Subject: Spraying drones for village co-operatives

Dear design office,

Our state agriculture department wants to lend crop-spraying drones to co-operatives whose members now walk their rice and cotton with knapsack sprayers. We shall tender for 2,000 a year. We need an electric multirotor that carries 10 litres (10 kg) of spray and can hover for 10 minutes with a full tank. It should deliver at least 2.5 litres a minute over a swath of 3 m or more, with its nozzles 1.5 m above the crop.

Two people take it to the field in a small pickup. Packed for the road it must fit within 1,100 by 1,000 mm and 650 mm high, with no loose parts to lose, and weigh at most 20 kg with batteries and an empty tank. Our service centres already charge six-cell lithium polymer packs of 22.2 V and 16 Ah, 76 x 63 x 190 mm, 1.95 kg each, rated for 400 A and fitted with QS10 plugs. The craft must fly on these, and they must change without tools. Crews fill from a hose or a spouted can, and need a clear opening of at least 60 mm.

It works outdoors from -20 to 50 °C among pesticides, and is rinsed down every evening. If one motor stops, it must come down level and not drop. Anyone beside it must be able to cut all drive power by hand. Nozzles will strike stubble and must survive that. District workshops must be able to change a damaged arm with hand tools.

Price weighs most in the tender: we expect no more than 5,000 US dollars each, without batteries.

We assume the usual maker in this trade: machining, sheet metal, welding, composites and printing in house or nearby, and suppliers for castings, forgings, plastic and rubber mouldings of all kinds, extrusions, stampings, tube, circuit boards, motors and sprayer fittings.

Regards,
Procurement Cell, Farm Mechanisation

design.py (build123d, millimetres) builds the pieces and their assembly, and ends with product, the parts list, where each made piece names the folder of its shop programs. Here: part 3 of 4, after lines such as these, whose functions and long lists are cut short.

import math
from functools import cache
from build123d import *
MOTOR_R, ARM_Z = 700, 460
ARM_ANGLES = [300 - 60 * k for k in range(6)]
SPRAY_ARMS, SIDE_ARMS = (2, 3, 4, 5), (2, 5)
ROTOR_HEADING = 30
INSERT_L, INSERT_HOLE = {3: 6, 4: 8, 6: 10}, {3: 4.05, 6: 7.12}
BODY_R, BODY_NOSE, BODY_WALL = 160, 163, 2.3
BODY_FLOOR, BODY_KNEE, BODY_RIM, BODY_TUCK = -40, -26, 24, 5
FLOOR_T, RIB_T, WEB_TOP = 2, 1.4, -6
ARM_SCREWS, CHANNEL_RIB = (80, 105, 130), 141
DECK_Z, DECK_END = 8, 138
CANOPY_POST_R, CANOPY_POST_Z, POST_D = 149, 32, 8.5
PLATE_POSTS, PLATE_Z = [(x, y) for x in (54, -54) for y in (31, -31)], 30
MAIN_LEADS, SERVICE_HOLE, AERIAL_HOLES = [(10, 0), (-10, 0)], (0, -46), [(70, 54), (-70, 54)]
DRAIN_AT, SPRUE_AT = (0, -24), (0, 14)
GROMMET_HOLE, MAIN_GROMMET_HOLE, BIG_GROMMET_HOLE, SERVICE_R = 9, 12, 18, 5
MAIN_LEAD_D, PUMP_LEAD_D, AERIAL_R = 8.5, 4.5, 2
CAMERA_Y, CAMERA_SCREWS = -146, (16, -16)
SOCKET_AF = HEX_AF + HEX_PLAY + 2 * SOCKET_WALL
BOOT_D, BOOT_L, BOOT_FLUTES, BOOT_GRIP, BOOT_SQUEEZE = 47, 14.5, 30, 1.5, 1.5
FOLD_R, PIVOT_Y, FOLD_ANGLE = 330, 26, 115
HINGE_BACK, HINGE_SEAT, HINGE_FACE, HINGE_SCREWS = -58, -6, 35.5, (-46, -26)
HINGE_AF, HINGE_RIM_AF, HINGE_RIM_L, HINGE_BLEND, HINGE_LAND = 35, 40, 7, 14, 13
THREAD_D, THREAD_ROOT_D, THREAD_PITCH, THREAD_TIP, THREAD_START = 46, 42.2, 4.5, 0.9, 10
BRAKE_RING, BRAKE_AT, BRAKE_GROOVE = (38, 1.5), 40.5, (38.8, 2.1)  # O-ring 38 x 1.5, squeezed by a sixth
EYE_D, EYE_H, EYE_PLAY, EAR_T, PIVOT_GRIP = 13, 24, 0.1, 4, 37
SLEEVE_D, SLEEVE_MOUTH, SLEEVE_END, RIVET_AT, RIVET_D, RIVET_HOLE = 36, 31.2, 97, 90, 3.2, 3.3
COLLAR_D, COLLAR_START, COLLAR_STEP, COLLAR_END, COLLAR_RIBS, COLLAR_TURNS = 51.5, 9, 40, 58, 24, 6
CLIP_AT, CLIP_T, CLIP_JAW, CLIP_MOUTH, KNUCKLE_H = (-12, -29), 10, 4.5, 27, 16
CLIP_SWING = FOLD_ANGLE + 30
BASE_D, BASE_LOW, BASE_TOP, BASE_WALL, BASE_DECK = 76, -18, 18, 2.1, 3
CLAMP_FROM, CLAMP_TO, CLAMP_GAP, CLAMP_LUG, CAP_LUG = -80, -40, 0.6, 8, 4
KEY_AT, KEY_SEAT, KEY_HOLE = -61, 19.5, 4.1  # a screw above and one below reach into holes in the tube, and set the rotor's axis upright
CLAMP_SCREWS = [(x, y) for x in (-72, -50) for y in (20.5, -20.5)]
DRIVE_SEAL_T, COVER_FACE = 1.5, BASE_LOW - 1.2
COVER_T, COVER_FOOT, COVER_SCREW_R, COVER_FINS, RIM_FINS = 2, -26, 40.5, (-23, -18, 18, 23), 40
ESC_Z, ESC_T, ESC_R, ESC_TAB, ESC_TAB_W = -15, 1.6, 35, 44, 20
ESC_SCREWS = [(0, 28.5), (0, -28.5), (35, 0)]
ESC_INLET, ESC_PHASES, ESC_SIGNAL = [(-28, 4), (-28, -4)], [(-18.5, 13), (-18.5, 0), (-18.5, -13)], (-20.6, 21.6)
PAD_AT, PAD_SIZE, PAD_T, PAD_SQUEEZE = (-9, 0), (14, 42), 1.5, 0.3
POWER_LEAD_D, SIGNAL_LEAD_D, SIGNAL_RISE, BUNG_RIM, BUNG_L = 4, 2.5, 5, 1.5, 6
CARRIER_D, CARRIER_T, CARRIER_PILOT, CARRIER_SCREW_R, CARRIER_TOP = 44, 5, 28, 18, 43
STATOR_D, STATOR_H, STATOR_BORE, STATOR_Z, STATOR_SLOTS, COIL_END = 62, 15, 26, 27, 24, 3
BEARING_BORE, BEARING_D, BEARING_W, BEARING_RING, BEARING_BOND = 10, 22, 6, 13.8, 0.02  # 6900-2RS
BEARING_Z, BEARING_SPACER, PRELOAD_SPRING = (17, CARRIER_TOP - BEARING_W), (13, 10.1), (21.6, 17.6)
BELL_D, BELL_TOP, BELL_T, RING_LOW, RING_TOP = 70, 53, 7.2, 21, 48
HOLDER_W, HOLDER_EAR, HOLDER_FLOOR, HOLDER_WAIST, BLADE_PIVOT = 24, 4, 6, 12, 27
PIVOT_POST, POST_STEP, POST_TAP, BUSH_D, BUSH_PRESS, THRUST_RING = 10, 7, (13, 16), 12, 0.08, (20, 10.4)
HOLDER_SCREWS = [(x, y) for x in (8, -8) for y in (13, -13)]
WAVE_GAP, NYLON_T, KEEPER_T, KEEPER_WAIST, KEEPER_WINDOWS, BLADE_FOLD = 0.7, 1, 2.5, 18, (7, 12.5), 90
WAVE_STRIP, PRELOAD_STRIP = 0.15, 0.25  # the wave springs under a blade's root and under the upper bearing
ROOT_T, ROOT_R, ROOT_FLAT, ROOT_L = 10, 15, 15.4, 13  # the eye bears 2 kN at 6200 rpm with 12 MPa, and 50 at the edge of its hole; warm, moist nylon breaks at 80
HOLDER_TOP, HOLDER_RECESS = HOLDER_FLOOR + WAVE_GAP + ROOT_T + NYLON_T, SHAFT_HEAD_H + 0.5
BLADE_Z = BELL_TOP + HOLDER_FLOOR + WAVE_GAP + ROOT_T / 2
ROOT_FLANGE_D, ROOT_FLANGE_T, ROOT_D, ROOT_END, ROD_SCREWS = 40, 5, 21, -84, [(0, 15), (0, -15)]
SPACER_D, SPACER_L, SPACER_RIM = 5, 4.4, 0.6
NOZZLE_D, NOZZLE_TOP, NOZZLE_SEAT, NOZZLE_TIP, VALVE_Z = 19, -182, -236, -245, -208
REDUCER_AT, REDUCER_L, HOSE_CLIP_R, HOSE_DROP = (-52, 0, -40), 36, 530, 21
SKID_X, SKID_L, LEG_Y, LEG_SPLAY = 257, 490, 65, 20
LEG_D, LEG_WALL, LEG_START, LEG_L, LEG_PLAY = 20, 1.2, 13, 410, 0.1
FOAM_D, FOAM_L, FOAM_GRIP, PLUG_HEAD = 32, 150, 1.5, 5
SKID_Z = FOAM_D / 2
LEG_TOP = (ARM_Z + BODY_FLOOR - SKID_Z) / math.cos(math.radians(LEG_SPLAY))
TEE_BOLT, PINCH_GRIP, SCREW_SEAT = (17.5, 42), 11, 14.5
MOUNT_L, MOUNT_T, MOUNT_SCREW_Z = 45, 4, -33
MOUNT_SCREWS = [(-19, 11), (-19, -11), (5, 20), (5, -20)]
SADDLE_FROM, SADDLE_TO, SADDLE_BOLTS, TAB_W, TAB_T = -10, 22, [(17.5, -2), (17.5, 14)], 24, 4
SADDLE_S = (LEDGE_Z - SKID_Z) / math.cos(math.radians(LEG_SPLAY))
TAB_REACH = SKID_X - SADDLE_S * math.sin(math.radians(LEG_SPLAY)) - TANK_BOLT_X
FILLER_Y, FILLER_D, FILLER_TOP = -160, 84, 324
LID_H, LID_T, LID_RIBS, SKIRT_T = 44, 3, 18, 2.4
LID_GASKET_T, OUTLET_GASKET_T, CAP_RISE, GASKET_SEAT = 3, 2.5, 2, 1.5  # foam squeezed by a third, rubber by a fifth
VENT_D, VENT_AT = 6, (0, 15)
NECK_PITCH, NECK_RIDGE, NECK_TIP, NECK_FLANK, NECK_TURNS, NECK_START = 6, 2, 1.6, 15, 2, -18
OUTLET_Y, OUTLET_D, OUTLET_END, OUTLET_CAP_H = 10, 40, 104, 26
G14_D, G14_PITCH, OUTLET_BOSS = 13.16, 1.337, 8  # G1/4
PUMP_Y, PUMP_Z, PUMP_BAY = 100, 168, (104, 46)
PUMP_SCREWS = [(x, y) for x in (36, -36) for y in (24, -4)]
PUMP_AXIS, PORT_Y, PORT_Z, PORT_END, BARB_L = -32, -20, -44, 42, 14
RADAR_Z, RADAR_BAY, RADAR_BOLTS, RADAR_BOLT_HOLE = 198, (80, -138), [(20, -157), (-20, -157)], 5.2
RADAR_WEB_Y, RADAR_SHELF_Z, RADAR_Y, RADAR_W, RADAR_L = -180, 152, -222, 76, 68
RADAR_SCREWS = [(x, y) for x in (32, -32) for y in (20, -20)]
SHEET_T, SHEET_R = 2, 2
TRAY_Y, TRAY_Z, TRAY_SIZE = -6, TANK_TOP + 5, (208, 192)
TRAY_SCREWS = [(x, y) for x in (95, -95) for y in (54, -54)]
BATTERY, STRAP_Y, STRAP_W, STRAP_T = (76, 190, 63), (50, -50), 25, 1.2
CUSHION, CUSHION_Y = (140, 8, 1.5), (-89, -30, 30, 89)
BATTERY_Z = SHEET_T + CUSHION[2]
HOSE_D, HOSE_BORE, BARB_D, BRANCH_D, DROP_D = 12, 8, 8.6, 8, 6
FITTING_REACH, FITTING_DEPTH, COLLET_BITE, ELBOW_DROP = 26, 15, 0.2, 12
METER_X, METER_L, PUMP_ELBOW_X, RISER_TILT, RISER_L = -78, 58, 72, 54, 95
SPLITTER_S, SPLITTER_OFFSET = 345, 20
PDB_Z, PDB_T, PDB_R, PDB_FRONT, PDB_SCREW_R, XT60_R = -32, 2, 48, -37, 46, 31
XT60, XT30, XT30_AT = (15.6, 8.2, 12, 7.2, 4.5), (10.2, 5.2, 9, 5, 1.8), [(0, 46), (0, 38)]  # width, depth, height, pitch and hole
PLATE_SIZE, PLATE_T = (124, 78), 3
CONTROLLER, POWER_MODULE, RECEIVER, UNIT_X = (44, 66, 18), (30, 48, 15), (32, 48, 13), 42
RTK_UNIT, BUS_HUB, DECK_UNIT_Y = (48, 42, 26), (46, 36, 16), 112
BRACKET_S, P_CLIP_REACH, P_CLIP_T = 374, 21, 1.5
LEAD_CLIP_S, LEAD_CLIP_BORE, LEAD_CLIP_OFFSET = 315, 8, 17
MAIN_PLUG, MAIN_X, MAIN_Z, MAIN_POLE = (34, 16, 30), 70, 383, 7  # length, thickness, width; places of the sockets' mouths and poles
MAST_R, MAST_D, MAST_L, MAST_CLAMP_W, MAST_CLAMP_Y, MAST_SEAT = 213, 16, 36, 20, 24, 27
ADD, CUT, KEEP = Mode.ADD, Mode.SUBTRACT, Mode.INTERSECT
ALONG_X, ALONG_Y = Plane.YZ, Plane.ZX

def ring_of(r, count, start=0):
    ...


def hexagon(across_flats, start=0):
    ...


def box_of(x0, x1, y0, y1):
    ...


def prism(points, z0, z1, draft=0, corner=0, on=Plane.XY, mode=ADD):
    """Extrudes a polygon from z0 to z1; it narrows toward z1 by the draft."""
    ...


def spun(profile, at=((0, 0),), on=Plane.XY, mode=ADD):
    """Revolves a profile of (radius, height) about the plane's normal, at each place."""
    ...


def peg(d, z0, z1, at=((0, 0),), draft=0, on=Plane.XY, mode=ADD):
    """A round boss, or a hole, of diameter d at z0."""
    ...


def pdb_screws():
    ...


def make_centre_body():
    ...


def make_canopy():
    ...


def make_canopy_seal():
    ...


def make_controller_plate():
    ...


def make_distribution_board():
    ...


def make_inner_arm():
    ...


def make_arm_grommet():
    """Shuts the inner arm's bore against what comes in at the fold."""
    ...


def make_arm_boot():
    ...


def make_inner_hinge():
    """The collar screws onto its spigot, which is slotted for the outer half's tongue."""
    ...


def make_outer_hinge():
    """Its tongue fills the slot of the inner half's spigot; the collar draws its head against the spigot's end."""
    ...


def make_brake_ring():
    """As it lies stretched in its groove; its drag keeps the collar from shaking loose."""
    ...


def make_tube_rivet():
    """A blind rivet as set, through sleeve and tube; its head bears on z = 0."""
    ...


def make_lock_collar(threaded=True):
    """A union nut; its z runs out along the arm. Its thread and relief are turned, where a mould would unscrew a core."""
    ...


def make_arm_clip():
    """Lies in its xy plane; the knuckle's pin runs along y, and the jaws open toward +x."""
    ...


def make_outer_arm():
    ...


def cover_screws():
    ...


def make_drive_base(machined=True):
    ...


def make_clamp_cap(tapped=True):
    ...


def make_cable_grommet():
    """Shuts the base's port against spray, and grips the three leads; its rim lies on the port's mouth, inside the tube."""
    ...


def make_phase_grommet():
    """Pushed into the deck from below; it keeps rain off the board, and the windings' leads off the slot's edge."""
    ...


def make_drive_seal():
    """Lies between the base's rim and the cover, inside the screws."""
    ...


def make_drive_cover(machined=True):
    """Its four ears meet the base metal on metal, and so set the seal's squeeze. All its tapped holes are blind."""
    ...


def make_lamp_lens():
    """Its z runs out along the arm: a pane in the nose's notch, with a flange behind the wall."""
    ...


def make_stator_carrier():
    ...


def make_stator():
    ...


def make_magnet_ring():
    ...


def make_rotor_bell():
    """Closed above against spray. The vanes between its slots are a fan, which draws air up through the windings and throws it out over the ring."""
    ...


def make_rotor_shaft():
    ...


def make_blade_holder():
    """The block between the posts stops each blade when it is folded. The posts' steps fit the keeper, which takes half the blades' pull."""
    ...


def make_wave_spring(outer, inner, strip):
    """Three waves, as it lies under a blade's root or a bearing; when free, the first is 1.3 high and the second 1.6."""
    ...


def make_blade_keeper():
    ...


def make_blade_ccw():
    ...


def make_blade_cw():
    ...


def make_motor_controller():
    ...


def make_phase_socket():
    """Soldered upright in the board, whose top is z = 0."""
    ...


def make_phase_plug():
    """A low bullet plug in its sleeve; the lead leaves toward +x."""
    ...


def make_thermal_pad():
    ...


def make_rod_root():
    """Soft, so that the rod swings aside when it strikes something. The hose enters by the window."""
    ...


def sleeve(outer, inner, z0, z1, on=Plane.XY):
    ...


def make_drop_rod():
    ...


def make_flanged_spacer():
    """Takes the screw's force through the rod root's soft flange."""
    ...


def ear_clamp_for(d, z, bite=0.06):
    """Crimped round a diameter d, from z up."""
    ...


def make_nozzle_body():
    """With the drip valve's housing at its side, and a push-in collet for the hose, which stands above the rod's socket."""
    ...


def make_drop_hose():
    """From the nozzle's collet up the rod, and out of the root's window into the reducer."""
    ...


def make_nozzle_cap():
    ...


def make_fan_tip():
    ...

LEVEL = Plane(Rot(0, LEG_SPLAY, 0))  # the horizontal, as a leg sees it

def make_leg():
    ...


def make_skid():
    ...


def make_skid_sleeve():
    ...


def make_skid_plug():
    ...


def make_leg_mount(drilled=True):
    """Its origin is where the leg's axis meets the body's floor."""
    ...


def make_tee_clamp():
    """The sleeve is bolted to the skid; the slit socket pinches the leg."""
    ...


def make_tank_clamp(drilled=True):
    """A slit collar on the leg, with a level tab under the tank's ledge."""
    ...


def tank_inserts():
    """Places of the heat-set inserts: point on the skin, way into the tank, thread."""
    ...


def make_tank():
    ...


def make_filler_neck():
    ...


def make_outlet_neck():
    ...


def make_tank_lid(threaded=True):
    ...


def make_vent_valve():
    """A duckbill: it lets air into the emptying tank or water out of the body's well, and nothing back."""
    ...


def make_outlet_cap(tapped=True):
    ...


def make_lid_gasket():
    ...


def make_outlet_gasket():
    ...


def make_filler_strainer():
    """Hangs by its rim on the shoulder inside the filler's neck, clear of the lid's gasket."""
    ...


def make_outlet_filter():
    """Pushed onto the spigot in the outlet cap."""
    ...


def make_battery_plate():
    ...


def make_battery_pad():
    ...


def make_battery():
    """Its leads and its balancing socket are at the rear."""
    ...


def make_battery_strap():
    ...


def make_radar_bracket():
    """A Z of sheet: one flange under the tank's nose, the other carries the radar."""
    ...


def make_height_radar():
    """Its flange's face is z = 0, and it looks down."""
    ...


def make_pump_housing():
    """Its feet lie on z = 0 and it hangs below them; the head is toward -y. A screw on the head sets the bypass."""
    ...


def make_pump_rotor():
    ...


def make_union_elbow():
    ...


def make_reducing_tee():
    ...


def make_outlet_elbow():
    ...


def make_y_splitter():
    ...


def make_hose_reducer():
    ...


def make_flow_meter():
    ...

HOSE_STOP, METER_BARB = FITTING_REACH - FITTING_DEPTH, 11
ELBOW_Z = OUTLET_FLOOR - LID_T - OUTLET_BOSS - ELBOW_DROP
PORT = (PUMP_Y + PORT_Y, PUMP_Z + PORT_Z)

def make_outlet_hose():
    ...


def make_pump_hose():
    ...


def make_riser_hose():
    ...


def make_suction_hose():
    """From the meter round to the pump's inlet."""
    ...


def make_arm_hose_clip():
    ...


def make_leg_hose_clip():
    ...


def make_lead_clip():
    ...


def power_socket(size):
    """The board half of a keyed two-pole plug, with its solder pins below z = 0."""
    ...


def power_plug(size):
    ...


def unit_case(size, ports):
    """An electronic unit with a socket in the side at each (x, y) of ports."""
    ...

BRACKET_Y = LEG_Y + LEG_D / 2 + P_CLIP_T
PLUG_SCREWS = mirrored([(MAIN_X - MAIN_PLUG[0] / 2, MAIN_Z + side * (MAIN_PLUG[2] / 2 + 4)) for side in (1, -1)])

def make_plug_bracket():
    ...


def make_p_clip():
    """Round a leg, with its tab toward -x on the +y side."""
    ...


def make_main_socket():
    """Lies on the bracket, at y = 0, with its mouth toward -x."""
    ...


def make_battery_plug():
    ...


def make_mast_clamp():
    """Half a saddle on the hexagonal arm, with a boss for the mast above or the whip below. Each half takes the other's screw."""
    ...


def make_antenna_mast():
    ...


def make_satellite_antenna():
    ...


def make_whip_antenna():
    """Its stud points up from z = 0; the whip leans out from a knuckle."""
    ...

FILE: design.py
def make_camera():
    with BuildPart() as camera:
        prism(box_of(-21, 21, -6, 6), 0, -3, corner=3)
        prism(box_of(-11, 11, -12, 10), -3, -22, corner=3)
        spun([(0, -12), (7, -12), (7, -19), (5.5, -19), (5, -18), (0, -18)], [(-13, 0)], ALONG_Y)
        peg(3.2, 0, -3, [(x, 0) for x in CAMERA_SCREWS], mode=CUT)
    return camera.part


def make_tail_lamp():
    with BuildPart() as lamp:
        prism(box_of(-16, 16, -7, 7), 0, -10, 8, 4)
    return lamp.part


def grommet(hole, leads):
    """For the body's floor, with a tight hole for each lead: its diameter and place."""
    r = hole / 2
    with BuildPart() as ring:
        spun([(0, -1.5), (r + 2, -1.5), (r + 2, 0), (r, 0), (r, FLOOR_T), (r + 2, FLOOR_T), (r + 2, FLOOR_T + 1.5), (0, FLOOR_T + 1.5)])
        for d, place in leads:
            peg(d, -1.5, FLOOR_T + 1.5, [place], mode=CUT)
    return ring.part


def service_leads():
    """Pump's supply, flow meter, camera, radar, tail lamp and pump's signal."""
    return list(zip([PUMP_LEAD_D] + [SIGNAL_LEAD_D] * 5, ring_of(SERVICE_R, 6, 150)))


def aerial_leads():
    """Satellite antenna, whip and compass."""
    return ring_of(AERIAL_R, 3, 90)


# ---------------------------------------------------------------- Standard parts

def cap_screw(d, length):
    """ISO 4762."""
    head, key = {3: (5.5, 2.5), 4: (7, 3), 5: (8.5, 4)}[d]
    with BuildPart() as screw:
        spun([(0, -length), (d * 0.38, -length), (d / 2, d * 0.12 - length), (d / 2, 0), (head / 2, 0), (head / 2, d * 0.9), (head / 2 - d * 0.08, d), (0, d)])
        prism(hexagon(key), d * 0.45, d, mode=CUT)
    return screw.part


def button_screw(d, length):
    """ISO 7380."""
    head, key = {3: (5.7, 2), 4: (7.6, 2.5), 6: (10.5, 4)}[d]
    with BuildPart() as screw:
        spun([(0, -length), (d * 0.39, -length), (d / 2, d * 0.11 - length), (d / 2, 0), (head / 2, 0), (head / 2, d * 0.08), (head * 0.42, d * 0.3), (head * 0.23, d * 0.55), (0, d * 0.55)])
        prism(hexagon(key), d * 0.22, d * 0.55, mode=CUT)
    return screw.part


def tapping_screw(d, length):
    r = d * 0.95
    with BuildPart() as screw:
        spun([(0, -length), (d * 0.1, -length), (d / 2, d * 0.8 - length), (d / 2, 0), (r, 0), (r, d * 0.48), (r * 0.65, d * 0.83), (0, d * 0.83)])
        for w, l in ((0.12, 0.5), (0.5, 0.12)):
            prism(box_of(-w * d, w * d, -l * d, l * d), d * 0.38, d * 0.83, mode=CUT)
    return screw.part


def lock_nut(d):
    """ISO 10511, but ISO 7040 for M5."""
    flats, body, height = {3: (5.5, 2.4, 4), 4: (7, 3.2, 5), 5: (8, 4.7, 6.2)}[d]
    with BuildPart() as nut:
        prism(hexagon(flats), 0, body)
        peg(flats * 0.94, body, height, draft=14)
        peg(d, 0, height, mode=CUT)
    return nut.part


def bearing_inner():
    return sleeve(BEARING_RING, BEARING_BORE, 0, BEARING_W)


def bearing_outer():
    r, race = BEARING_D / 2, BEARING_RING / 2
    with BuildPart() as ring:
        spun([(race + 0.03, 0.3), (r - 2, 0.3), (r - 2, 0), (r, 0), (r, BEARING_W), (r - 2, BEARING_W), (r - 2, BEARING_W - 0.3), (race + 0.03, BEARING_W - 0.3)])
    return ring.part


# ---------------------------------------------------------------- Assembly

def at(place, x=0, y=0, z=0):
    return [round(v, 3) for v in (place * Pos(x, y, z)).position]


def way(place, x=0, y=0, z=0):
    return [round(v, 5) for v in ((place * Pos(x, y, z)).position - place.position).normalized()]


if __name__ == "__main__":
    FLIP, TO_X, TO_Y = Rot(180, 0, 0), Rot(0, 90, 0), Rot(-90, 0, 0)
    HUB = Pos(0, 0, ARM_Z)
    ARMS = [HUB * Rot(0, 0, a) for a in ARM_ANGLES]
    FOLDS = [arm * Pos(FOLD_R, 0, 0) for arm in ARMS]
    DRIVES = [arm * Pos(MOTOR_R, 0, 0) for arm in ARMS]
    ROTORS = [drive * Rot(0, 0, ROTOR_HEADING - a) for drive, a in zip(DRIVES, ARM_ANGLES)]
    ROOTS = [rotor * Rot(0, 0, a) * Pos(BLADE_PIVOT, 0, 0) for rotor in ROTORS for a in (0, 180)]
    RODS = [DRIVES[k] for k in SPRAY_ARMS]
    TIPS = [DRIVES[k] * Rot(0, 0, -ARM_ANGLES[k]) for k in SPRAY_ARMS]  # each slot, and so each fan, is set across the track before its cap is tightened
    SADDLES = [ARMS[k] * Pos(MAST_R, 0, 0) for k in SIDE_ARMS]
    SKIDS = [Rot(0, 0, a) * Pos(SKID_X, 0, SKID_Z) * Rot(0, -LEG_SPLAY, 0) for a in (0, 180)]
    LEGS = [skid * Pos(0, y, 0) for skid in SKIDS for y in (-LEG_Y, LEG_Y)]  # front right, rear right, rear left, front left
    MOUNTS, CLAMPS = ([leg * Pos(0, 0, s) for leg in LEGS] for s in (LEG_TOP, SADDLE_S))
    SKID_ENDS = [skid * Rot(side * 90, 0, 0) * Pos(0, 0, SKID_L / 2) for skid in SKIDS for side in (1, -1)]
    REAR_LEGS = [LEGS[1], LEGS[2] * Rot(0, 0, 180)]
    LEG_CLIPS = [leg * Pos(0, 0, SPLITTER_S) for leg in REAR_LEGS]
    SPLITTERS = [clip * Pos(0, -SPLITTER_OFFSET, 0) for clip in LEG_CLIPS]
    P_CLIPS = [REAR_LEGS[0] * Pos(0, 0, BRACKET_S), REAR_LEGS[1] * Pos(0, 0, BRACKET_S) * Rot(0, 180, 0)]
    FILLER, OUTLET = Pos(0, FILLER_Y, FILLER_TOP), Pos(0, OUTLET_Y, OUTLET_END) * FLIP
    CAP_SEAT = Pos(0, 0, CAP_RISE)
    PUMP, RADAR, TRAY = Pos(0, PUMP_Y, PUMP_Z), Pos(0, RADAR_Y, RADAR_SHELF_Z), Pos(0, TRAY_Y, TRAY_Z)
    PUMP_ELBOW = Pos(PUMP_ELBOW_X, *PORT) * Rot(-RISER_TILT, 0, 0)
    TEE = PUMP_ELBOW * Pos(0, 0, -RISER_L)
    PDB_TOP, PLATE_TOP = HUB * Pos(0, 0, PDB_Z + PDB_T), HUB * Pos(0, 0, PLATE_Z + PLATE_T)
    XT60S = [PDB_TOP * Rot(0, 0, a) * Pos(XT60_R, 0, 0) for a in ARM_ANGLES]
    XT30S = [PDB_TOP * Pos(*p) * Rot(0, 0, 90) for p in XT30_AT]
    MAINS = [Pos(-side * MAIN_X, BRACKET_Y + SHEET_T, MAIN_Z) * Rot(0, 90 - side * 90, 0) for side in (-1, 1)]  # right, left
    LEAD_CLIPS = [LEGS[0] * Pos(0, 0, LEAD_CLIP_S), LEGS[3] * Pos(0, 0, LEAD_CLIP_S)]
    INSERTS = [(Pos(*p) * (FLIP if inward > 0 else Pos()), thread) for p, inward, thread in tank_inserts()]
    EAR_TOP, WASHER_T, ESC_TOP, SIDES = KNUCKLE_H / 2 + EAR_T, 1.6, ESC_Z + ESC_T, (Pos(), FLIP)

    m3x8, m3x10, m3x12, m3x16, m3x30, m3x35, m4x12, m5x45 = (cap_screw(*size) for size in ((3, 8), (3, 10), (3, 12), (3, 16), (3, 30), (3, 35), (4, 12), (5, 45)))
    m3x6_button, m3x8_button, m6x10_button, m6x16_button = (button_screw(*size) for size in ((3, 6), (3, 8), (6, 10), (6, 16)))
    m4x6_button, m4x8_button, m4x10_button, m4x12_button = (button_screw(4, length) for length in (6, 8, 10, 12))
    small_tapper, long_tapper, big_tapper, nut = tapping_screw(2.9, 9.5), tapping_screw(2.9, 13), tapping_screw(4.2, 16), {d: lock_nut(d) for d in (3, 4, 5)}
    insert = {d: sleeve(d + 1, d, -length, 0) for d, length in INSERT_L.items()}
    m3_washer, large_washer, m6_washer = sleeve(7, 3.2, 0, 0.5), sleeve(12, 4.3, 0, WASHER_T), sleeve(12, 6.4, 0, WASHER_T)
    wave_washer, nylon_washer, bush = make_wave_spring(*THRUST_RING, WAVE_STRIP), sleeve(*THRUST_RING, 0, NYLON_T), sleeve(BUSH_D + BUSH_PRESS, PIVOT_POST + 0.03, -ROOT_T / 2, ROOT_T / 2)
    inner_ring, outer_ring, bearing_spacer, bearing_spring = bearing_inner(), bearing_outer(), sleeve(*BEARING_SPACER, BEARING_Z[0] + BEARING_W, BEARING_Z[1]), make_wave_spring(*PRELOAD_SPRING, PRELOAD_STRIP)
    main_grommet, aerial_grommet = grommet(MAIN_GROMMET_HOLE, [(MAIN_LEAD_D, (0, 0))]), grommet(GROMMET_HOLE, [(SIGNAL_LEAD_D, place) for place in aerial_leads()])
    xt60_socket, xt60_plug, xt30_socket, xt30_plug = power_socket(XT60), power_plug(XT60), power_socket(XT30), power_plug(XT30)
    inner_arm, boot, inner_hinge, outer_hinge, collar = make_inner_arm(), make_arm_boot(), make_inner_hinge(), make_outer_hinge(), make_lock_collar()
    clip, outer_arm, base, cap, cover, lens = make_arm_clip(), make_outer_arm(), make_drive_base(), make_clamp_cap(), make_drive_cover(), make_lamp_lens()
    esc, pad, carrier, stator, ring, bell = make_motor_controller(), make_thermal_pad(), make_stator_carrier(), make_stator(), make_magnet_ring(), make_rotor_bell()
    shaft, holder, keeper, root, rod, ear_clamp = make_rotor_shaft(), make_blade_holder(), make_blade_keeper(), make_rod_root(), make_drop_rod(), ear_clamp_for(ROOT_D, ROOT_END + 3, 0.8)
    nozzle, nozzle_cap, tip, reducer, arm_hose_clip = make_nozzle_body(), make_nozzle_cap(), make_fan_tip(), make_hose_reducer(), make_arm_hose_clip()
    leg, skid, foam, plug, mount, tee, tank_clamp = make_leg(), make_skid(), make_skid_sleeve(), make_skid_plug(), make_leg_mount(), make_tee_clamp(), make_tank_clamp()
    battery, strap, p_clip, leg_clip, splitter = make_battery(), make_battery_strap(), make_p_clip(), make_leg_hose_clip(), make_y_splitter()
    mast_clamp, mast, disc, whip, cushion = make_mast_clamp(), make_antenna_mast(), make_satellite_antenna(), make_whip_antenna(), make_battery_pad()
    bung, phase_grommet, spacer, nozzle_clamp = make_cable_grommet(), make_phase_grommet(), make_flanged_spacer(), ear_clamp_for(NOZZLE_D, NOZZLE_TOP - 9)
    arm_bung, brake_ring, rivet, drive_seal, phase_socket, phase_plug = make_arm_grommet(), make_brake_ring(), make_tube_rivet(), make_drive_seal(), make_phase_socket(), make_phase_plug()
    drop_hose, duckbill, lead_clip, main_socket, battery_plug = make_drop_hose(), make_vent_valve(), make_lead_clip(), make_main_socket(), make_battery_plug()

    assembly = Compound(children=[
        HUB * make_centre_body(),  # Centre body-1
        HUB * make_canopy(),  # Canopy-1
        HUB * Pos(0, 0, BODY_RIM) * make_canopy_seal(),  # Canopy seal-1
        *[a * Pos(CANOPY_POST_R, 0, CANOPY_POST_Z) * insert[3] for a in ARMS],  # Canopy insert
        *[HUB * Pos(*p, PLATE_Z) * insert[3] for p in PLATE_POSTS],  # Plate insert
        *[a * Pos(CANOPY_POST_R, 0, CANOPY_POST_Z + 2) * m3_washer for a in ARMS],  # Canopy washer
        *[a * Pos(CANOPY_POST_R, 0, CANOPY_POST_Z + 2.5) * m3x8_button for a in ARMS],  # Canopy screw, nylon patch
        *[PLATE_TOP * Pos(*p) * m3x8_button for p in PLATE_POSTS],  # Plate screw, nylon patch
        HUB * Pos(0, 0, PLATE_Z) * make_controller_plate(),  # Controller plate-1
        PLATE_TOP * unit_case(CONTROLLER, [(0, 1), (0, -1)]),  # Flight controller-1
        PLATE_TOP * Pos(UNIT_X, 0, 0) * unit_case(POWER_MODULE, [(0, 1), (0, -1)]),  # Power module-1
        PLATE_TOP * Pos(-UNIT_X, 0, 0) * unit_case(RECEIVER, [(0, 1), (0, -1)]),  # Radio receiver-1
        HUB * Pos(0, DECK_UNIT_Y, DECK_Z) * unit_case(RTK_UNIT, [(0, -1)]),  # Satellite receiver-1
        HUB * Pos(0, -DECK_UNIT_Y, DECK_Z) * unit_case(BUS_HUB, [(0, 1)]),  # Bus hub-1
        HUB * Pos(0, 0, PDB_Z) * make_distribution_board(),  # Distribution board-1
        *[PDB_TOP * Pos(*p) * small_tapper for p in pdb_screws()],  # Board self-tapper
        *[p * xt60_socket for p in XT60S],  # Drive socket
        *[p * xt60_plug for p in XT60S],  # Drive plug
        *[p * xt30_socket for p in XT30S],  # Auxiliary socket
        *[p * xt30_plug for p in XT30S],  # Auxiliary plug
        *[HUB * Pos(*p, BODY_FLOOR) * main_grommet for p in MAIN_LEADS],  # Main grommet
        *[HUB * Pos(*p, BODY_FLOOR) * aerial_grommet for p in AERIAL_HOLES],  # Aerial grommet
        HUB * Pos(*DRAIN_AT, BODY_FLOOR + FLOOR_T - LID_T) * duckbill,  # Drain valve-1
        HUB * Pos(*SERVICE_HOLE, BODY_FLOOR) * grommet(BIG_GROMMET_HOLE, service_leads()),  # Service grommet-1
        HUB * Pos(0, CAMERA_Y, BODY_FLOOR) * make_camera(),  # Camera-1
        *[HUB * Pos(x, CAMERA_Y, BODY_FLOOR - 3) * FLIP * small_tapper for x in CAMERA_SCREWS],  # Camera self-tapper
        HUB * Pos(0, -CAMERA_Y + 1, BODY_FLOOR) * make_tail_lamp(),  # Tail lamp-1

        *[a * inner_arm for a in ARMS],  # Inner arm

        *[a * Pos(r, 0, SOCKET_AF / 2) * m3x8_button for a in ARMS for r in ARM_SCREWS],  # Arm screw, thread lock
        *[a * Pos(BODY_R - BOOT_SQUEEZE, 0, 0) * ALONG_X.location * boot for a in ARMS],  # Arm boot
        *[f * Pos(HINGE_SEAT, 0, 0) * ALONG_X.location * Rot(0, 180, 0) * arm_bung for f in FOLDS],  # Arm grommet
        *[f * inner_hinge for f in FOLDS],  # Inner hinge
        *[f * side * Pos(x, 0, HINGE_AF / 2) * m3x8_button for f in FOLDS for side in SIDES for x in HINGE_SCREWS],  # Hinge screw, thread lock
        *[f * Pos(0, PIVOT_Y, PIVOT_GRIP / 2) * m5x45 for f in FOLDS],  # Pivot bolt
        *[f * Pos(0, PIVOT_Y, -PIVOT_GRIP / 2) * FLIP * nut[5] for f in FOLDS],  # Pivot nut
        *[f * Pos(*CLIP_AT) * Rot(0, 0, 180) * Rot(90, 0, 0) * clip for f in FOLDS],  # Arm clip
        *[f * Pos(*CLIP_AT, EAR_TOP) * m3x30 for f in FOLDS],  # Clip bolt
        *[f * Pos(*CLIP_AT, -EAR_TOP) * FLIP * nut[3] for f in FOLDS],  # Clip nut
        *[f * outer_hinge for f in FOLDS],  # Outer hinge
        *[f * Pos(BRAKE_AT, 0, 0) * ALONG_X.location * brake_ring for f in FOLDS],  # Brake ring
        *[f * ALONG_X.location * collar for f in FOLDS],  # Lock collar
        *[f * outer_arm for f in FOLDS],  # Outer arm
        *[f * side * Pos(RIVET_AT, 0, SLEEVE_D / 2) * rivet for f in FOLDS for side in SIDES],  # Tube rivet

        *[d * Pos(CLAMP_TO, 0, 0) * ALONG_X.location * bung for d in DRIVES],  # Cable grommet
        *[d * base for d in DRIVES],  # Drive base
        *[d * phase_grommet for d in DRIVES],  # Phase grommet
        *[d * cap for d in DRIVES],  # Clamp cap
        *[d * Pos(*p, CLAMP_GAP + CAP_LUG) * m3x12 for d in DRIVES for p in CLAMP_SCREWS],  # Clamp screw, thread lock
        *[d * side * Pos(KEY_AT, 0, KEY_SEAT) * m4x6_button for d in DRIVES for side in SIDES],  # Key screw, thread lock
        *[d * cover for d in DRIVES],  # Drive cover
        *[d * drive_seal for d in DRIVES],  # Drive seal
        *[d * Pos(*p, COVER_FACE - COVER_T) * FLIP * m3x8 for d in DRIVES for p in cover_screws()],  # Cover screw, thread lock
        *[d * ALONG_X.location * lens for d in DRIVES],  # Lamp lens
        *[d * Pos(0, 0, ESC_Z - PAD_T + PAD_SQUEEZE) * pad for d in DRIVES],  # Thermal pad
        *[d * Pos(0, 0, ESC_Z) * esc for d in DRIVES],  # Motor controller
        *[d * Pos(*p, ESC_TOP) * m3x6_button for d in DRIVES for p in ESC_SCREWS],  # Board screw, thread lock
        *[d * Pos(*p, ESC_TOP) * phase_socket for d in DRIVES for p in ESC_PHASES],  # Phase socket
        *[d * Pos(*p, ESC_TOP) * phase_plug for d in DRIVES for p in ESC_PHASES],  # Phase plug
        *[d * carrier for d in DRIVES],  # Stator carrier
        *[d * Pos(*p, BASE_TOP - BASE_DECK) * FLIP * m3x8 for d in DRIVES for p in ring_of(CARRIER_SCREW_R, 4, 45)],  # Carrier screw, thread lock
        *[d * stator for d in DRIVES],  # Stator
        *[d * Pos(0, 0, z) * outer_ring for d in DRIVES for z in BEARING_Z],  # Bearing outer ring
        *[d * Pos(0, 0, z) * inner_ring for d in DRIVES for z in BEARING_Z],  # Bearing inner ring
        *[d * bearing_spacer for d in DRIVES],  # Bearing spacer
        *[d * Pos(0, 0, BEARING_Z[1] - WAVE_GAP) * bearing_spring for d in DRIVES],  # Bearing spring
        *[r * ring for r in ROTORS],  # Magnet ring
        *[r * bell for r in ROTORS],  # Rotor bell
        *[r * shaft for r in ROTORS],  # Rotor shaft
        *[r * Pos(0, 0, BEARING_Z[0]) * FLIP * m6_washer for r in ROTORS],  # Shaft washer
        *[r * Pos(0, 0, BEARING_Z[0] - WASHER_T) * FLIP * m6x10_button for r in ROTORS],  # Shaft screw, thread lock
        *[r * Pos(0, 0, BELL_TOP) * holder for r in ROTORS],  # Blade holder
        *[r * Pos(*p, BELL_TOP + HOLDER_EAR) * m3x10 for r in ROTORS for p in HOLDER_SCREWS],  # Holder screw, thread lock
        *[r * Pos(0, 0, BELL_TOP + HOLDER_FLOOR) * wave_washer for r in ROOTS],  # Wave washer
        *[ROOTS[2 * k + j] * Pos(0, 0, BLADE_Z) * make_blade_ccw() for k in (0, 2, 4) for j in (0, 1)],  # Propeller blade CCW
        *[ROOTS[2 * k + j] * Pos(0, 0, BLADE_Z) * make_blade_cw() for k in (1, 3, 5) for j in (0, 1)],  # Propeller blade CW
        *[r * Pos(0, 0, BLADE_Z) * bush for r in ROOTS],  # Blade bush
        *[r * Pos(0, 0, BLADE_Z + ROOT_T / 2) * nylon_washer for r in ROOTS],  # Nylon washer
        *[r * Pos(0, 0, BELL_TOP + HOLDER_TOP) * keeper for r in ROTORS],  # Blade keeper
        *[r * Pos(0, 0, BELL_TOP + HOLDER_TOP + KEEPER_T) * large_washer for r in ROOTS],  # Keeper washer
        *[r * Pos(0, 0, BELL_TOP + HOLDER_TOP + KEEPER_T + WASHER_T) * m4x12 for r in ROOTS],  # Blade screw, thread lock

        *[r * root for r in RODS],  # Rod root
        *[r * Pos(*p) * spacer for r in RODS for p in ROD_SCREWS],  # Rod spacer
        *[r * Pos(*p, COVER_FOOT - SPACER_L - SPACER_RIM) * FLIP * m3x10 for r in RODS for p in ROD_SCREWS],  # Rod screw, thread lock
        *[r * rod for r in RODS],  # Drop rod
        *[r * ear_clamp for r in RODS],  # Ear clamp
        *[r * nozzle for r in RODS],  # Nozzle body
        *[r * nozzle_clamp for r in RODS],  # Nozzle ear clamp
        *[t * tip for t in TIPS],  # Fan tip
        *[r * nozzle_cap for r in RODS],  # Nozzle cap
        *[r * drop_hose for r in RODS],  # Drop hose
        *[r * Pos(*REDUCER_AT) * reducer for r in RODS],  # Hose reducer
        *[ARMS[k] * Pos(HOSE_CLIP_R, 0, 0) * ALONG_X.location * arm_hose_clip for k in SPRAY_ARMS],  # Arm hose clip

        *[s * side * mast_clamp for s in SADDLES for side in SIDES],  # Mast clamp
        *[s * side * Pos(0, 0, MAST_SEAT) * insert[6] for s in SADDLES for side in SIDES],  # Mast insert
        *[s * side * Pos(0, MAST_CLAMP_Y, CLAMP_GAP + CAP_LUG) * long_tapper for s in SADDLES for side in SIDES],  # Mast clamp screw
        *[s * Pos(0, 0, MAST_SEAT) * mast for s in SADDLES],  # Antenna mast
        *[s * Pos(0, 0, MAST_SEAT + MAST_L) * disc for s in SADDLES],  # Satellite antenna
        *[s * Pos(0, 0, -MAST_SEAT) * whip for s in SADDLES],  # Whip antenna

        *[m * mount for m in MOUNTS],  # Leg mount
        *[m * LEVEL.location * Pos(*p, -MOUNT_T) * FLIP * big_tapper for m in MOUNTS for p in MOUNT_SCREWS],  # Mount screw
        *[p * leg for p in LEGS],  # Leg
        *[m * Pos(0, SCREW_SEAT, MOUNT_SCREW_Z) * TO_Y * m3x35 for m in MOUNTS],  # Leg bolt
        *[m * Pos(0, -SCREW_SEAT, MOUNT_SCREW_Z) * TO_Y * FLIP * nut[3] for m in MOUNTS],  # Leg nut
        *[p * tee for p in LEGS],  # Tee clamp
        *[p * Pos(SCREW_SEAT, 0, 0) * TO_X * m3x35 for p in LEGS],  # Skid bolt
        *[p * Pos(-SCREW_SEAT, 0, 0) * TO_X * FLIP * nut[3] for p in LEGS],  # Skid nut
        *[p * Pos(PINCH_GRIP / 2, *TEE_BOLT) * TO_X * m3x16 for p in LEGS],  # Tee bolt
        *[p * Pos(-PINCH_GRIP / 2, *TEE_BOLT) * TO_X * FLIP * nut[3] for p in LEGS],  # Tee nut
        *[s * skid for s in SKIDS],  # Skid
        *[e * Pos(0, 0, -FOAM_L) * foam for e in SKID_ENDS],  # Skid sleeve
        *[e * plug for e in SKID_ENDS],  # Skid plug
        *[c * tank_clamp for c in CLAMPS],  # Tank clamp
        *[c * Pos(x, PINCH_GRIP / 2, z) * TO_Y * m3x16 for c in CLAMPS for x, z in SADDLE_BOLTS],  # Tank clamp bolt
        *[c * Pos(x, -PINCH_GRIP / 2, z) * TO_Y * FLIP * nut[3] for c in CLAMPS for x, z in SADDLE_BOLTS],  # Tank clamp nut
        *[c * LEVEL.location * Pos(-TAB_REACH, 0, -TAB_T) * FLIP * m6_washer for c in CLAMPS],  # Tank washer
        *[c * LEVEL.location * Pos(-TAB_REACH, 0, -TAB_T - WASHER_T) * FLIP * m6x16_button for c in CLAMPS],  # Tank bolt, thread lock

        make_tank(),  # Tank-1
        *[place * insert[6] for place, thread in INSERTS if thread == 6],  # Ledge insert
        *[place * insert[4] for place, thread in INSERTS if thread == 4],  # Tank insert
        FILLER * make_filler_neck(),  # Filler neck-1
        OUTLET * make_outlet_neck(),  # Outlet neck-1
        FILLER * make_filler_strainer(),  # Filler strainer-1
        FILLER * CAP_SEAT * Pos(0, 0, -LID_GASKET_T) * make_lid_gasket(),  # Lid gasket-1
        FILLER * CAP_SEAT * make_tank_lid(),  # Tank lid-1
        FILLER * CAP_SEAT * Pos(*VENT_AT) * duckbill,  # Vent valve-1
        OUTLET * CAP_SEAT * make_outlet_filter(),  # Outlet filter-1
        OUTLET * CAP_SEAT * Pos(0, 0, -OUTLET_GASKET_T) * make_outlet_gasket(),  # Outlet gasket-1
        OUTLET * CAP_SEAT * make_outlet_cap(),  # Outlet cap-1
        Pos(0, OUTLET_Y, ELBOW_Z) * make_outlet_elbow(),  # Outlet elbow-1
        Pos(-HOSE_STOP, OUTLET_Y, ELBOW_Z) * Rot(0, 0, 180) * make_outlet_hose(),  # Outlet hose-1
        Pos(METER_X, OUTLET_Y, ELBOW_Z) * make_flow_meter(),  # Flow meter-1
        make_suction_hose(),  # Suction hose-1
        PUMP * make_pump_housing(),  # Pump housing-1
        PUMP * Pos(0, 0, PUMP_AXIS) * make_pump_rotor(),  # Pump rotor-1
        *[PUMP * Pos(*p, -4) * FLIP * large_washer for p in PUMP_SCREWS],  # Pump washer
        *[PUMP * Pos(*p, -4 - WASHER_T) * FLIP * m4x12_button for p in PUMP_SCREWS],  # Pump screw, thread lock
        Pos(PORT_END - BARB_L, *PORT) * make_pump_hose(),  # Pump hose-1
        Pos(PORT_END - BARB_L, *PORT) * ALONG_X.location * Rot(0, 0, -90) * ear_clamp_for(HOSE_D, 2, 0.5),  # Hose ear clamp-1
        PUMP_ELBOW * make_union_elbow(),  # Union elbow-1
        PUMP_ELBOW * Pos(0, 0, -HOSE_STOP) * TO_X * make_riser_hose(),  # Pressure hose-1
        TEE * make_reducing_tee(),  # Reducing tee-1
        *[c * leg_clip for c in LEG_CLIPS],  # Leg hose clip
        *[s * splitter for s in SPLITTERS],  # Y splitter
        *[c * lead_clip for c in LEAD_CLIPS],  # Lead clip
        make_radar_bracket(),  # Radar bracket-1
        *[Pos(*p, RADAR_Z - SHEET_T) * FLIP * m4x10_button for p in RADAR_BOLTS],  # Radar bracket screw, thread lock
        RADAR * make_height_radar(),  # Height radar-1
        *[RADAR * Pos(*p, SHEET_T) * m4x8_button for p in RADAR_SCREWS],  # Radar screw, nylon patch
        TRAY * make_battery_plate(),  # Battery plate-1
        *[TRAY * Pos(*p, SHEET_T) * large_washer for p in TRAY_SCREWS],  # Battery plate washer
        *[TRAY * Pos(*p, SHEET_T + WASHER_T) * m4x10_button for p in TRAY_SCREWS],  # Battery plate screw, thread lock
        *[TRAY * Pos(0, y, SHEET_T) * cushion for y in CUSHION_Y],  # Battery pad
        *[TRAY * Pos(side * BATTERY[0] / 2, 0, BATTERY_Z) * battery for side in (1, -1)],  # Battery
        *[TRAY * Pos(0, y, BATTERY_Z) * Rot(0, 0, 90) * strap for y in STRAP_Y],  # Battery strap
        *[c * p_clip for c in P_CLIPS],  # P-clip
        Pos(0, BRACKET_Y + SHEET_T, 0) * Plane.XZ.location * make_plug_bracket(),  # Plug bracket-1
        *[c * Pos(-P_CLIP_REACH, LEG_D / 2 + P_CLIP_T + SHEET_T, 0) * TO_Y * m4x10_button for c in P_CLIPS],  # P-clip screw
        *[c * Pos(-P_CLIP_REACH, LEG_D / 2, 0) * TO_Y * FLIP * nut[4] for c in P_CLIPS],  # P-clip nut
        *[m * main_socket for m in MAINS],  # Main socket
        *[Pos(x, BRACKET_Y, z) * TO_Y * FLIP * m3x6_button for x, z in PLUG_SCREWS],  # Socket screw, thread lock
        *[m * battery_plug for m in MAINS],  # Battery plug
    ])

    # ------------------------------------------------------------ Pieces

    LOCK, PATCH = ", thread lock", ", nylon patch"
    NYLON, BLACK, ANODISED, POWDER = "PA6-GF30", "#1d1e21 plastic", "#202226 anodised aluminium", "#222326 paint"
    STAINLESS, LARGE_WASHER = "stainless steel 304", "heavy washer DIN 7349, 4.3 x 12 x 1.6"
    HOSE_LOOK, BLADE_LOOK, NATURAL = "#4a4f48 plastic", "#2a2b2e plastic", "#cfd0cc plastic"

    def made(name, material, finish, **more):
        return {name: {"folder": name.lower().replace(" ", "_"), "material": material, "finish": finish, **more}}

    def bought(name, what, material, grams, finish=BLACK, **more):
        return {name: {"bought": what, "material": material, "grams": grams, "finish": finish, **more}}

    def standard(what, *names):
        return {name: {"bought": what, **({} if what.startswith(("INSERT", "NYLON", "BEARING", "ORING")) else {"material": STAINLESS, "finish": "stainless steel"})} for name in names}

    def thread(male, d, pitch, start, end):
        return {"male": male, "d": d, "pitch": pitch, "from": list(start), "to": list(end)}

    DRIVE_UNIT, PUMP_UNIT = "frameless outrunner brushless motor 6215, 180 rpm/V, 24N28P, 50 V, 2.2 kW peak, sensorless", "brushless motor with diaphragm pump 5 L/min, 5 bar, 44 V 60 W, with pulse-width controller, check valves, 5.5 bar bypass valve and thermal cut-out"
    pieces = {
        **made("Centre body", NYLON, BLACK), **made("Canopy", "ASA", "#1f2f5c plastic"), **made("Canopy seal", "rubber EPDM", "black rubber"),
        **made("Controller plate", "ABS V0", BLACK), **made("Distribution board", "FR4", "black"), **made("Motor controller", "FR4", "green"),
        **made("Inner arm", "aluminium 6061-T6", ANODISED),
        **made("Arm boot", "rubber EPDM", "black rubber"), **made("Inner hinge", NYLON, BLACK), **made("Arm clip", "PA6", BLACK),
        **made("Outer hinge", NYLON, BLACK), **made("Lock collar", NYLON, BLACK),
        **made("Drive base", "aluminium A380", POWDER), **made("Clamp cap", "aluminium A380", POWDER), **made("Drive cover", "aluminium A380", POWDER),
        **made("Lamp lens", "PC", "#5fe0b8 plastic"), **made("Stator carrier", "aluminium 6061-T6", ANODISED), **made("Rotor bell", "aluminium 6061-T6", ANODISED),
        **made("Rotor shaft", "stainless steel 420", "stainless steel"), **made("Blade holder", "aluminium 7075-T6", ANODISED), **made("Blade keeper", "aluminium 6061-T6", ANODISED),
        **made("Propeller blade CCW", NYLON, BLADE_LOOK), **made("Propeller blade CW", NYLON, BLADE_LOOK),
        **made("Arm grommet", "silicone", "black rubber"), **made("Drive seal", "rubber EPDM", "black rubber"),
        **made("Cable grommet", "silicone", "black rubber"), **made("Phase grommet", "silicone", "black rubber"), **made("Rod root", "silicone", "black rubber"), **made("Drop rod", "aluminium 6061-T6", ANODISED),
        **made("Mast clamp", NYLON, BLACK), **made("Antenna mast", "aluminium 6061-T6", ANODISED),
        **made("Leg mount", NYLON, BLACK), **made("Tee clamp", NYLON, BLACK), **made("Tank clamp", NYLON, BLACK),
        **made("Leg", "aluminium 7075-T6", ANODISED), **made("Skid", "aluminium 7075-T6", ANODISED),
        **made("Skid sleeve", "foam", "#2b2d2c foam"), **made("Skid plug", "rubber EPDM", "black rubber"),
        **made("Tank", "HDPE", NATURAL), **made("Filler neck", "HDPE", NATURAL), **made("Outlet neck", "HDPE", NATURAL), **made("Tank lid", "PP", BLACK), **made("Outlet cap", "PP", "#b9bbb8 plastic"),
        **made("Lid gasket", "foam", "#2b2d2c foam"), **made("Outlet gasket", "rubber EPDM", "black rubber"),  # the foam is closed-cell EPDM
        **made("Battery plate", "aluminium 5052-H32", ANODISED), **made("Radar bracket", "aluminium 5052-H32", ANODISED), **made("Plug bracket", "aluminium 5052-H32", ANODISED),

        **bought("Outer arm", "roll-wrapped carbon fibre tube 30 x 27, cut and drilled", "carbon fibre", 63, "#191a1c plastic"),
        **bought("Stator", DRIVE_UNIT, "electrical steel M270-35A", 255, "copper"), **bought("Magnet ring", DRIVE_UNIT, "mild steel S235", 112, "blackened steel"),
        **bought("Wave washer", "wave spring 20 x 10.4 x 0.15, 1.3 high when free, 35 N/mm", "stainless spring steel 301", 0.3, "stainless steel", flexible=True),
        **bought("Bearing spring", "bearing preload wave spring 21.6 x 17.6 x 0.25, 1.6 high when free, 30 N/mm", "stainless spring steel 301", 0.3, "stainless steel", flexible=True),
        **bought("Bearing spacer", "ground spacer sleeve 10.1 x 13 x 14", "aluminium 6061-T6", 2, "aluminium"), **bought("Nylon washer", "nylon washer 10.4 x 20 x 1", "PA6", 0.3, NATURAL),
        **bought("Blade bush", "wrapped plain bush 10 x 12 x 10, stainless steel with PTFE lining", STAINLESS, 2.3, "stainless steel"),
        **bought("Tube rivet", "blind rivet ISO 15983 3.2 x 8", STAINLESS, 0.5, "stainless steel", set=True),
        **bought("Phase socket", "4 mm bullet socket 70 A", "brass C360", 0.9, "brass"), **bought("Phase plug", "4 mm angled bullet plug 70 A, sleeved", "brass C360", 1.4),
        **bought("Thermal pad", "self-adhesive silicone thermal pad 1.5 mm, 5 W/mK", "silicone", 2, "grey rubber"),
        **bought("Battery", "protected lithium polymer battery 6S 22.2 V 16 Ah 25C, with management board, thermistor and balancing socket", "PVC", 1950, "#2c2d30 plastic"),
        **bought("Battery pad", "self-adhesive silicone strip 8 x 1.5", "silicone", 2, "black rubber"),
        **bought("Battery strap", "webbing strap 25 mm with cam buckle", "fabric", 18, "black fabric"),
        **bought("Flight controller", "flight controller 5 V 3 W with gyroscopes, accelerometers, barometer, six motor ports with telemetry, pump port and flow meter port", "aluminium 6061-T6", 87, ANODISED),
        **bought("Power module", "power module 12S to 5 V 3 A and 12 V 3 A, with fuse and voltage sensing", "ABS", 41),
        **bought("Radio receiver", "2.4 GHz radio receiver 5 V 1 W with telemetry and video", "ABS", 22), **bought("Bus hub", "CAN hub 12 V", "ABS", 25),
        **bought("Satellite receiver", "dual-antenna RTK satellite receiver, 12 V 2 W", "ABS", 70),
        **bought("Satellite antenna", "GNSS antenna 54 mm on an M8 stud, with compass 12 V 0.2 W, CAN", "ASA", 40, "#8f9096 plastic", threads=[thread(True, 8, 1.25, (0, 0, 0), (0, 0, -10))]),
        **bought("Whip antenna", "2.4 GHz whip antenna on an M6 stud", "ABS", 9, threads=[thread(True, 6, 1, (0, 0, 0), (0, 0, 8))]),
        **bought("Camera", "forward camera 5 V 1 W", "ABS", 22), **bought("Tail lamp", "LED status lamp 5 V 1 W", "PC", 8, "#d9dcdf plastic"),
        **bought("Height radar", "24 GHz height radar 12 V 1.5 W, CAN", "ASA", 95, threads=[thread(False, 4, 0.7, (*p, 0), (*p, -6)) for p in RADAR_SCREWS]),
        **bought("Drive socket", "XT60 board socket 60 A", "PA6", 4, "#e8a317 plastic"), **bought("Drive plug", "XT60 plug 60 A", "PA6", 4, "#e8a317 plastic"),
        **bought("Auxiliary socket", "XT30 board socket 30 A", "PA6", 1, "#e8a317 plastic"), **bought("Auxiliary plug", "XT30 plug 30 A", "PA6", 1, "#e8a317 plastic"),
        **bought("Main socket", "QS10 anti-spark panel socket 180 A, 300 A for 30 s", "PA6", 28,
                 threads=[thread(False, 3, 0.5, (x + MAIN_X, 0, z - MAIN_Z), (x + MAIN_X, 5, z - MAIN_Z)) for x, z in PLUG_SCREWS if x < 0]),
        **bought("Battery plug", "QS10 anti-spark plug 180 A, 300 A for 30 s", "PA6", 24, "#e8a317 plastic"),
        **bought("Main grommet", "rubber grommet 8.5 x 12", "rubber EPDM", 0.7, "black rubber"), **bought("Aerial grommet", "split grommet for three leads, 9 mm hole", "rubber EPDM", 0.6, "black rubber"),
        **bought("Service grommet", "split grommet for six leads, 18 mm hole", "rubber EPDM", 1.5, "black rubber"), **bought("Drain valve", "duckbill valve for a 6 mm hole", "silicone", 0.3, "black rubber"),
        **bought("Lead clip", "cable clip, 20 mm tube to 8 mm bundle", "acetal (POM)", 1.5, flexible=True), **bought("Drop hose", "polyurethane hose 6 x 4, 10 bar", "TPU", 3.5, HOSE_LOOK, tube=DROP_D),
        **bought("P-clip", "P-clip 20 mm", "PA6", 2, flexible=True), **bought("Ear clamp", "ear clamp 22 mm", STAINLESS, 2, "stainless steel"),
        **bought("Nozzle ear clamp", "ear clamp 20 mm", STAINLESS, 2, "stainless steel"), **bought("Hose ear clamp", "ear clamp 13 mm", STAINLESS, 1, "stainless steel"),
        **bought("Rod spacer", "flanged spacer 3.2 x 5 x 4.4", STAINLESS, 0.5, "stainless steel"), **bought("Vent valve", "duckbill valve for a 6 mm hole", "silicone", 0.3, "black rubber"),
        **bought("Arm hose clip", "hose clip, 30 mm tube to 8 mm hose", "acetal (POM)", 2, flexible=True), **bought("Leg hose clip", "hose clip, 20 mm tube to 14 mm fitting", "acetal (POM)", 2, flexible=True),
        **bought("Pump housing", PUMP_UNIT, "PP", 280), **bought("Pump rotor", PUMP_UNIT, STAINLESS, 108, "stainless steel"),
        **bought("Flow meter", "turbine flow meter 0.3 to 6 L/min, 5 V Hall sensor", "acetal (POM)", 30),
        **bought("Filler strainer", "filler strainer basket, 40 mesh", "PP", 18, "#d9dcdf plastic"), **bought("Outlet filter", "suction filter basket, 60 mesh", "PP", 5, "#d9dcdf plastic"),
        **bought("Outlet elbow", "push-in stud elbow 12 mm, G1/4 with O-ring", "acetal (POM)", 22, threads=[thread(True, G14_D, G14_PITCH, (0, 0, ELBOW_DROP), (0, 0, ELBOW_DROP + 8))]),
        **bought("Union elbow", "push-in elbow 12 mm", "acetal (POM)", 18), **bought("Reducing tee", "push-in reducing tee 12 to 8 mm", "acetal (POM)", 20),
        **bought("Y splitter", "push-in Y 8 mm", "acetal (POM)", 14), **bought("Hose reducer", "push-in reducer 8 to 6 mm", "acetal (POM)", 6),
        **{key: value for name, grams in (("Outlet hose", 4), ("Suction hose", 17), ("Pump hose", 3), ("Pressure hose", 6))
           for key, value in bought(name, "polyurethane hose 12 x 8, 8 bar", "TPU", grams, HOSE_LOOK, tube=HOSE_D).items()},
        **bought("Nozzle body", "nozzle body with 6 mm push-in inlet and diaphragm drip valve, opens at 0.5 bar", "PP", 22, threads=[thread(True, 18, 1.5, (0, 0, NOZZLE_SEAT), (0, 0, NOZZLE_SEAT + 11))]),
        **bought("Nozzle cap", "nozzle cap with gasket", "acetal (POM)", 5, "#22503a plastic", threads=[thread(False, 18, 1.5, (0, 0, NOZZLE_SEAT), (0, 0, NOZZLE_SEAT + 11))]),
        **bought("Fan tip", "flat fan spray tip 110-02, 0.8 L/min at 3 bar", "acetal (POM)", 1, "#22503a plastic"),

        **standard("BEARING 6900", "Bearing outer ring", "Bearing inner ring"), **standard("ORING 38x1.5", "Brake ring"),
        **standard("INSERT M3x6", "Canopy insert", "Plate insert"), **standard("INSERT M4x8", "Tank insert"), **standard("INSERT M6x10", "Mast insert", "Ledge insert"),
        **standard("TAPPING 2.9x9.5", "Board self-tapper", "Camera self-tapper"), **standard("TAPPING 2.9x13", "Mast clamp screw"), **standard("TAPPING 4.2x16", "Mount screw"),
        **standard("ISO7380 M3x6", "Board screw" + LOCK, "Socket screw" + LOCK), **standard("ISO7380 M3x8", "Arm screw" + LOCK, "Hinge screw" + LOCK, "Canopy screw" + PATCH, "Plate screw" + PATCH),
        **standard("ISO7380 M4x10", "P-clip screw", "Radar bracket screw" + LOCK, "Battery plate screw" + LOCK), **standard("ISO7380 M4x12", "Pump screw" + LOCK),
        **standard("ISO7380 M4x6", "Key screw" + LOCK), **standard("ISO7380 M4x8", "Radar screw" + PATCH), **standard("NYLON M3", "Canopy washer"),
        **{key: value for name in ("Pump", "Battery plate", "Keeper") for key, value in bought(name + " washer", LARGE_WASHER, STAINLESS, 1.2, "stainless steel").items()},
        **standard("ISO7380 M6x10", "Shaft screw" + LOCK), **standard("ISO7380 M6x16", "Tank bolt" + LOCK), **standard("ISO7089 M6", "Shaft washer", "Tank washer"),
        **standard("ISO4762 M3x8", "Cover screw" + LOCK, "Carrier screw" + LOCK), **standard("ISO4762 M3x10", "Holder screw" + LOCK, "Rod screw" + LOCK), **standard("ISO4762 M3x12", "Clamp screw" + LOCK),
        **standard("ISO4762 M3x16", "Tee bolt", "Tank clamp bolt"), **standard("ISO4762 M3x30", "Clip bolt"), **standard("ISO4762 M3x35", "Leg bolt", "Skid bolt"),
        **standard("ISO4762 M4x12", "Blade screw" + LOCK), **standard("ISO4762 M5x45", "Pivot bolt"),
        **standard("ISO10511 M3", "Clip nut", "Leg nut", "Skid nut", "Tee nut", "Tank clamp nut"), **standard("ISO10511 M4", "P-clip nut"), **standard("ISO7040 M5", "Pivot nut"),
    }

    def of(name, unit=0, each=1):
        """The copies of a piece that belong to one unit (an arm, a leg), which has that many of them."""
        name = next(full for full in (name, name + LOCK, name + PATCH) if full in pieces)
        return [f"{name}-{unit * each + n + 1}" for n in range(each)]

    def one(name, unit=0):
        return of(name, unit)[0]

    def every(name, count):
        return of(name, 0, count)

    def blades(k):
        return of("Propeller blade CW" if k % 2 else "Propeller blade CCW", k // 2, 2)

    def listed(unit, *counts):
        return [copy for name in counts for copy in (of(name, unit) if isinstance(name, str) else of(name[0], unit, name[1]))]

    # ------------------------------------------------------------ Links, joins and joints

    ROD_PARTS = ("Rod root", ("Rod spacer", 2), ("Rod screw", 2), "Drop rod", "Ear clamp", "Nozzle body", "Nozzle ear clamp", "Fan tip", "Nozzle cap", "Drop hose", "Hose reducer", "Arm hose clip")
    FLOOR_SEALS = every("Main grommet", 2) + every("Aerial grommet", 2) + ["Service grommet-1", "Drain valve-1"]
    bodies = {"frame": ["Centre body-1"], "pump shaft": ["Pump rotor-1"], "lid": ["Tank lid-1", "Lid gasket-1", "Vent valve-1"]}
    joints = [{"name": "pump", "type": "hinge", "on": "frame", "moves": "pump shaft", "at": at(PUMP, z=PUMP_AXIS), "axis": [0, 1, 0]},
              {"name": "lid", "type": "screw", "on": "frame", "moves": "lid", "at": at(FILLER), "axis": [0, 0, 1], "pitch": NECK_PITCH, "range": [0, 360 * (NECK_TURNS + 1)], "comes_out": True}]
    drives = [{"joint": "pump", "by": ["Pump housing-1", "Pump rotor-1"], "rated": 0.095, "peak": 0.25, "speed": 4500 * 6}]
    joins, stops = [], []
    UP, HAND = [0, 0, 1], [(-1) ** k for k in range(6)]

    def parked(k, turns=0):
        """The rotor turned across its arm, and its blades folded back along the tube."""
        return {f"rotor {k + 1}": HAND[k] * (90 - ROTOR_HEADING + ARM_ANGLES[k]) % 360 + 360 * turns, f"blade {k + 1}a": BLADE_FOLD, f"blade {k + 1}b": -BLADE_FOLD}

    for k in range(6):
        n, ahead, beyond = k + 1, (k - 1) % 6, (k - 2) % 6
        bodies[f"arm {n}"] = listed(k, "Outer arm", "Outer hinge", "Brake ring", ("Tube rivet", 2), "Cable grommet", "Drive base", "Phase grommet", "Clamp cap", ("Clamp screw", 4), ("Key screw", 2),
                                    "Drive cover", "Drive seal", ("Cover screw", 4), "Lamp lens", "Thermal pad", "Motor controller", ("Board screw", 3), ("Phase socket", 3), ("Phase plug", 3),
                                    "Stator carrier", ("Carrier screw", 4), "Stator", ("Bearing outer ring", 2), "Bearing spring")
        bodies[f"arm {n}"] += listed(SPRAY_ARMS.index(k), *ROD_PARTS) if k in SPRAY_ARMS else []
        bodies[f"rotor {n}"] = listed(k, "Rotor bell", "Magnet ring", "Rotor shaft", ("Bearing inner ring", 2), "Bearing spacer", "Shaft washer", "Shaft screw", "Blade holder", ("Holder screw", 4),
                                      ("Wave washer", 2), ("Nylon washer", 2), "Blade keeper", ("Keeper washer", 2), ("Blade screw", 2))
        bodies[f"collar {n}"], bodies[f"clip {n}"] = of("Lock collar", k), of("Arm clip", k)
        joints += [
            {"name": f"fold {n}", "type": "hinge", "on": "frame", "moves": f"arm {n}", "at": at(FOLDS[k], 0, PIVOT_Y), "axis": UP, "range": [0, FOLD_ANGLE],
             "holds_by": [one("Outer hinge", k), one("Inner hinge", k)],  # the collar presses their faces together
             "after": {**parked(k), **parked(ahead), **parked(beyond), f"collar {n}": 360 * COLLAR_TURNS, f"collar {ahead + 1}": 360 * COLLAR_TURNS, f"fold {ahead + 1}": 90}},
            {"name": f"collar {n}", "type": "screw", "on": f"arm {n}", "moves": f"collar {n}", "at": at(FOLDS[k], HINGE_FACE), "axis": way(FOLDS[k], 1), "pitch": THREAD_PITCH, "range": [0, 360 * COLLAR_TURNS],
             "holds_by": [one("Brake ring", k), one("Lock collar", k)], "comes_out": True},  # it leaves its thread, but the rivets' heads keep it on the sleeve
            {"name": f"clip {n}", "type": "hinge", "on": "frame", "moves": f"clip {n}", "at": at(FOLDS[k], *CLIP_AT), "axis": UP, "range": [0, CLIP_SWING], "holds_by": [one("Arm clip", k), one("Inner hinge", k)]},  # its bolt pinches it
            {"name": f"rotor {n}", "type": "hinge", "on": f"arm {n}", "moves": f"rotor {n}", "at": at(DRIVES[k], z=STATOR_Z), "axis": [0, 0, HAND[k]]}]
        stops += [{"joint": f"fold {n}", "at": 0, "between": [one("Outer hinge", k), one("Inner hinge", k)]},
                  {"joint": f"fold {n}", "at": FOLD_ANGLE, "between": [one("Drive base", k), one("Inner hinge", ahead)]}]  # there the neighbour's clip, swung out, snaps over the tube
        stops += [{"joint": f"clip {n}", "at": end, "between": [one("Arm clip", k), one("Inner hinge", k)]} for end in (0, CLIP_SWING)]
        drives.append({"joint": f"rotor {n}", "by": [one("Stator", k), one("Magnet ring", k)], "rated": 1.5, "peak": 3, "speed": 6200 * 6})
        for j, letter in enumerate("ab"):
            name = f"blade {n}{letter}"
            bodies[name] = [blades(k)[j], one("Blade bush", 2 * k + j)]
            joins.append([*bodies[name], "press"])
            joints.append({"name": name, "type": "hinge", "on": f"rotor {n}", "moves": name, "at": at(ROOTS[2 * k + j], z=BLADE_Z), "axis": UP, "range": [-BLADE_FOLD, BLADE_FOLD],
                           "holds_by": [one("Wave washer", 2 * k + j), blades(k)[j]]})
            stops += [{"joint": name, "at": end, "between": [blades(k)[j], one("Blade holder", k)]} for end in (-BLADE_FOLD, BLADE_FOLD)]
        joins += [[one(a, k), one(b, k), how] for a, b, how in (
            ("Arm boot", "Inner arm", "press"), ("Arm grommet", "Inner arm", "press"), ("Inner hinge", "Inner arm", "glue"), ("Outer arm", "Outer hinge", "glue"),
            ("Cable grommet", "Drive base", "press"), ("Phase grommet", "Drive base", "press"), ("Outer arm", "Drive base", "clamp"), ("Outer arm", "Clamp cap", "clamp"),
            ("Lamp lens", "Drive base", "glue"), ("Thermal pad", "Drive cover", "glue"), ("Drive seal", "Drive cover", "glue"),
            ("Stator", "Stator carrier", "glue"), ("Magnet ring", "Rotor bell", "glue"), ("Rotor shaft", "Rotor bell", "press"), ("Drive plug", "Drive socket", "press"))]
        joins += [[copy, one("Stator carrier", k), "glue"] for copy in of("Bearing outer ring", k, 2)]  # retaining compound, which cures under the spring's preload
        joins += [[copy, one("Outer hinge", k), "stake"] for copy in of("Tube rivet", k, 2)]
        for socket_copy, plug_copy in zip(of("Phase socket", k, 3), of("Phase plug", k, 3)):
            joins += [[socket_copy, one("Motor controller", k), "solder"], [plug_copy, socket_copy, "press"]]
        joins.append([one("Drive socket", k), "Distribution board-1", "solder"])
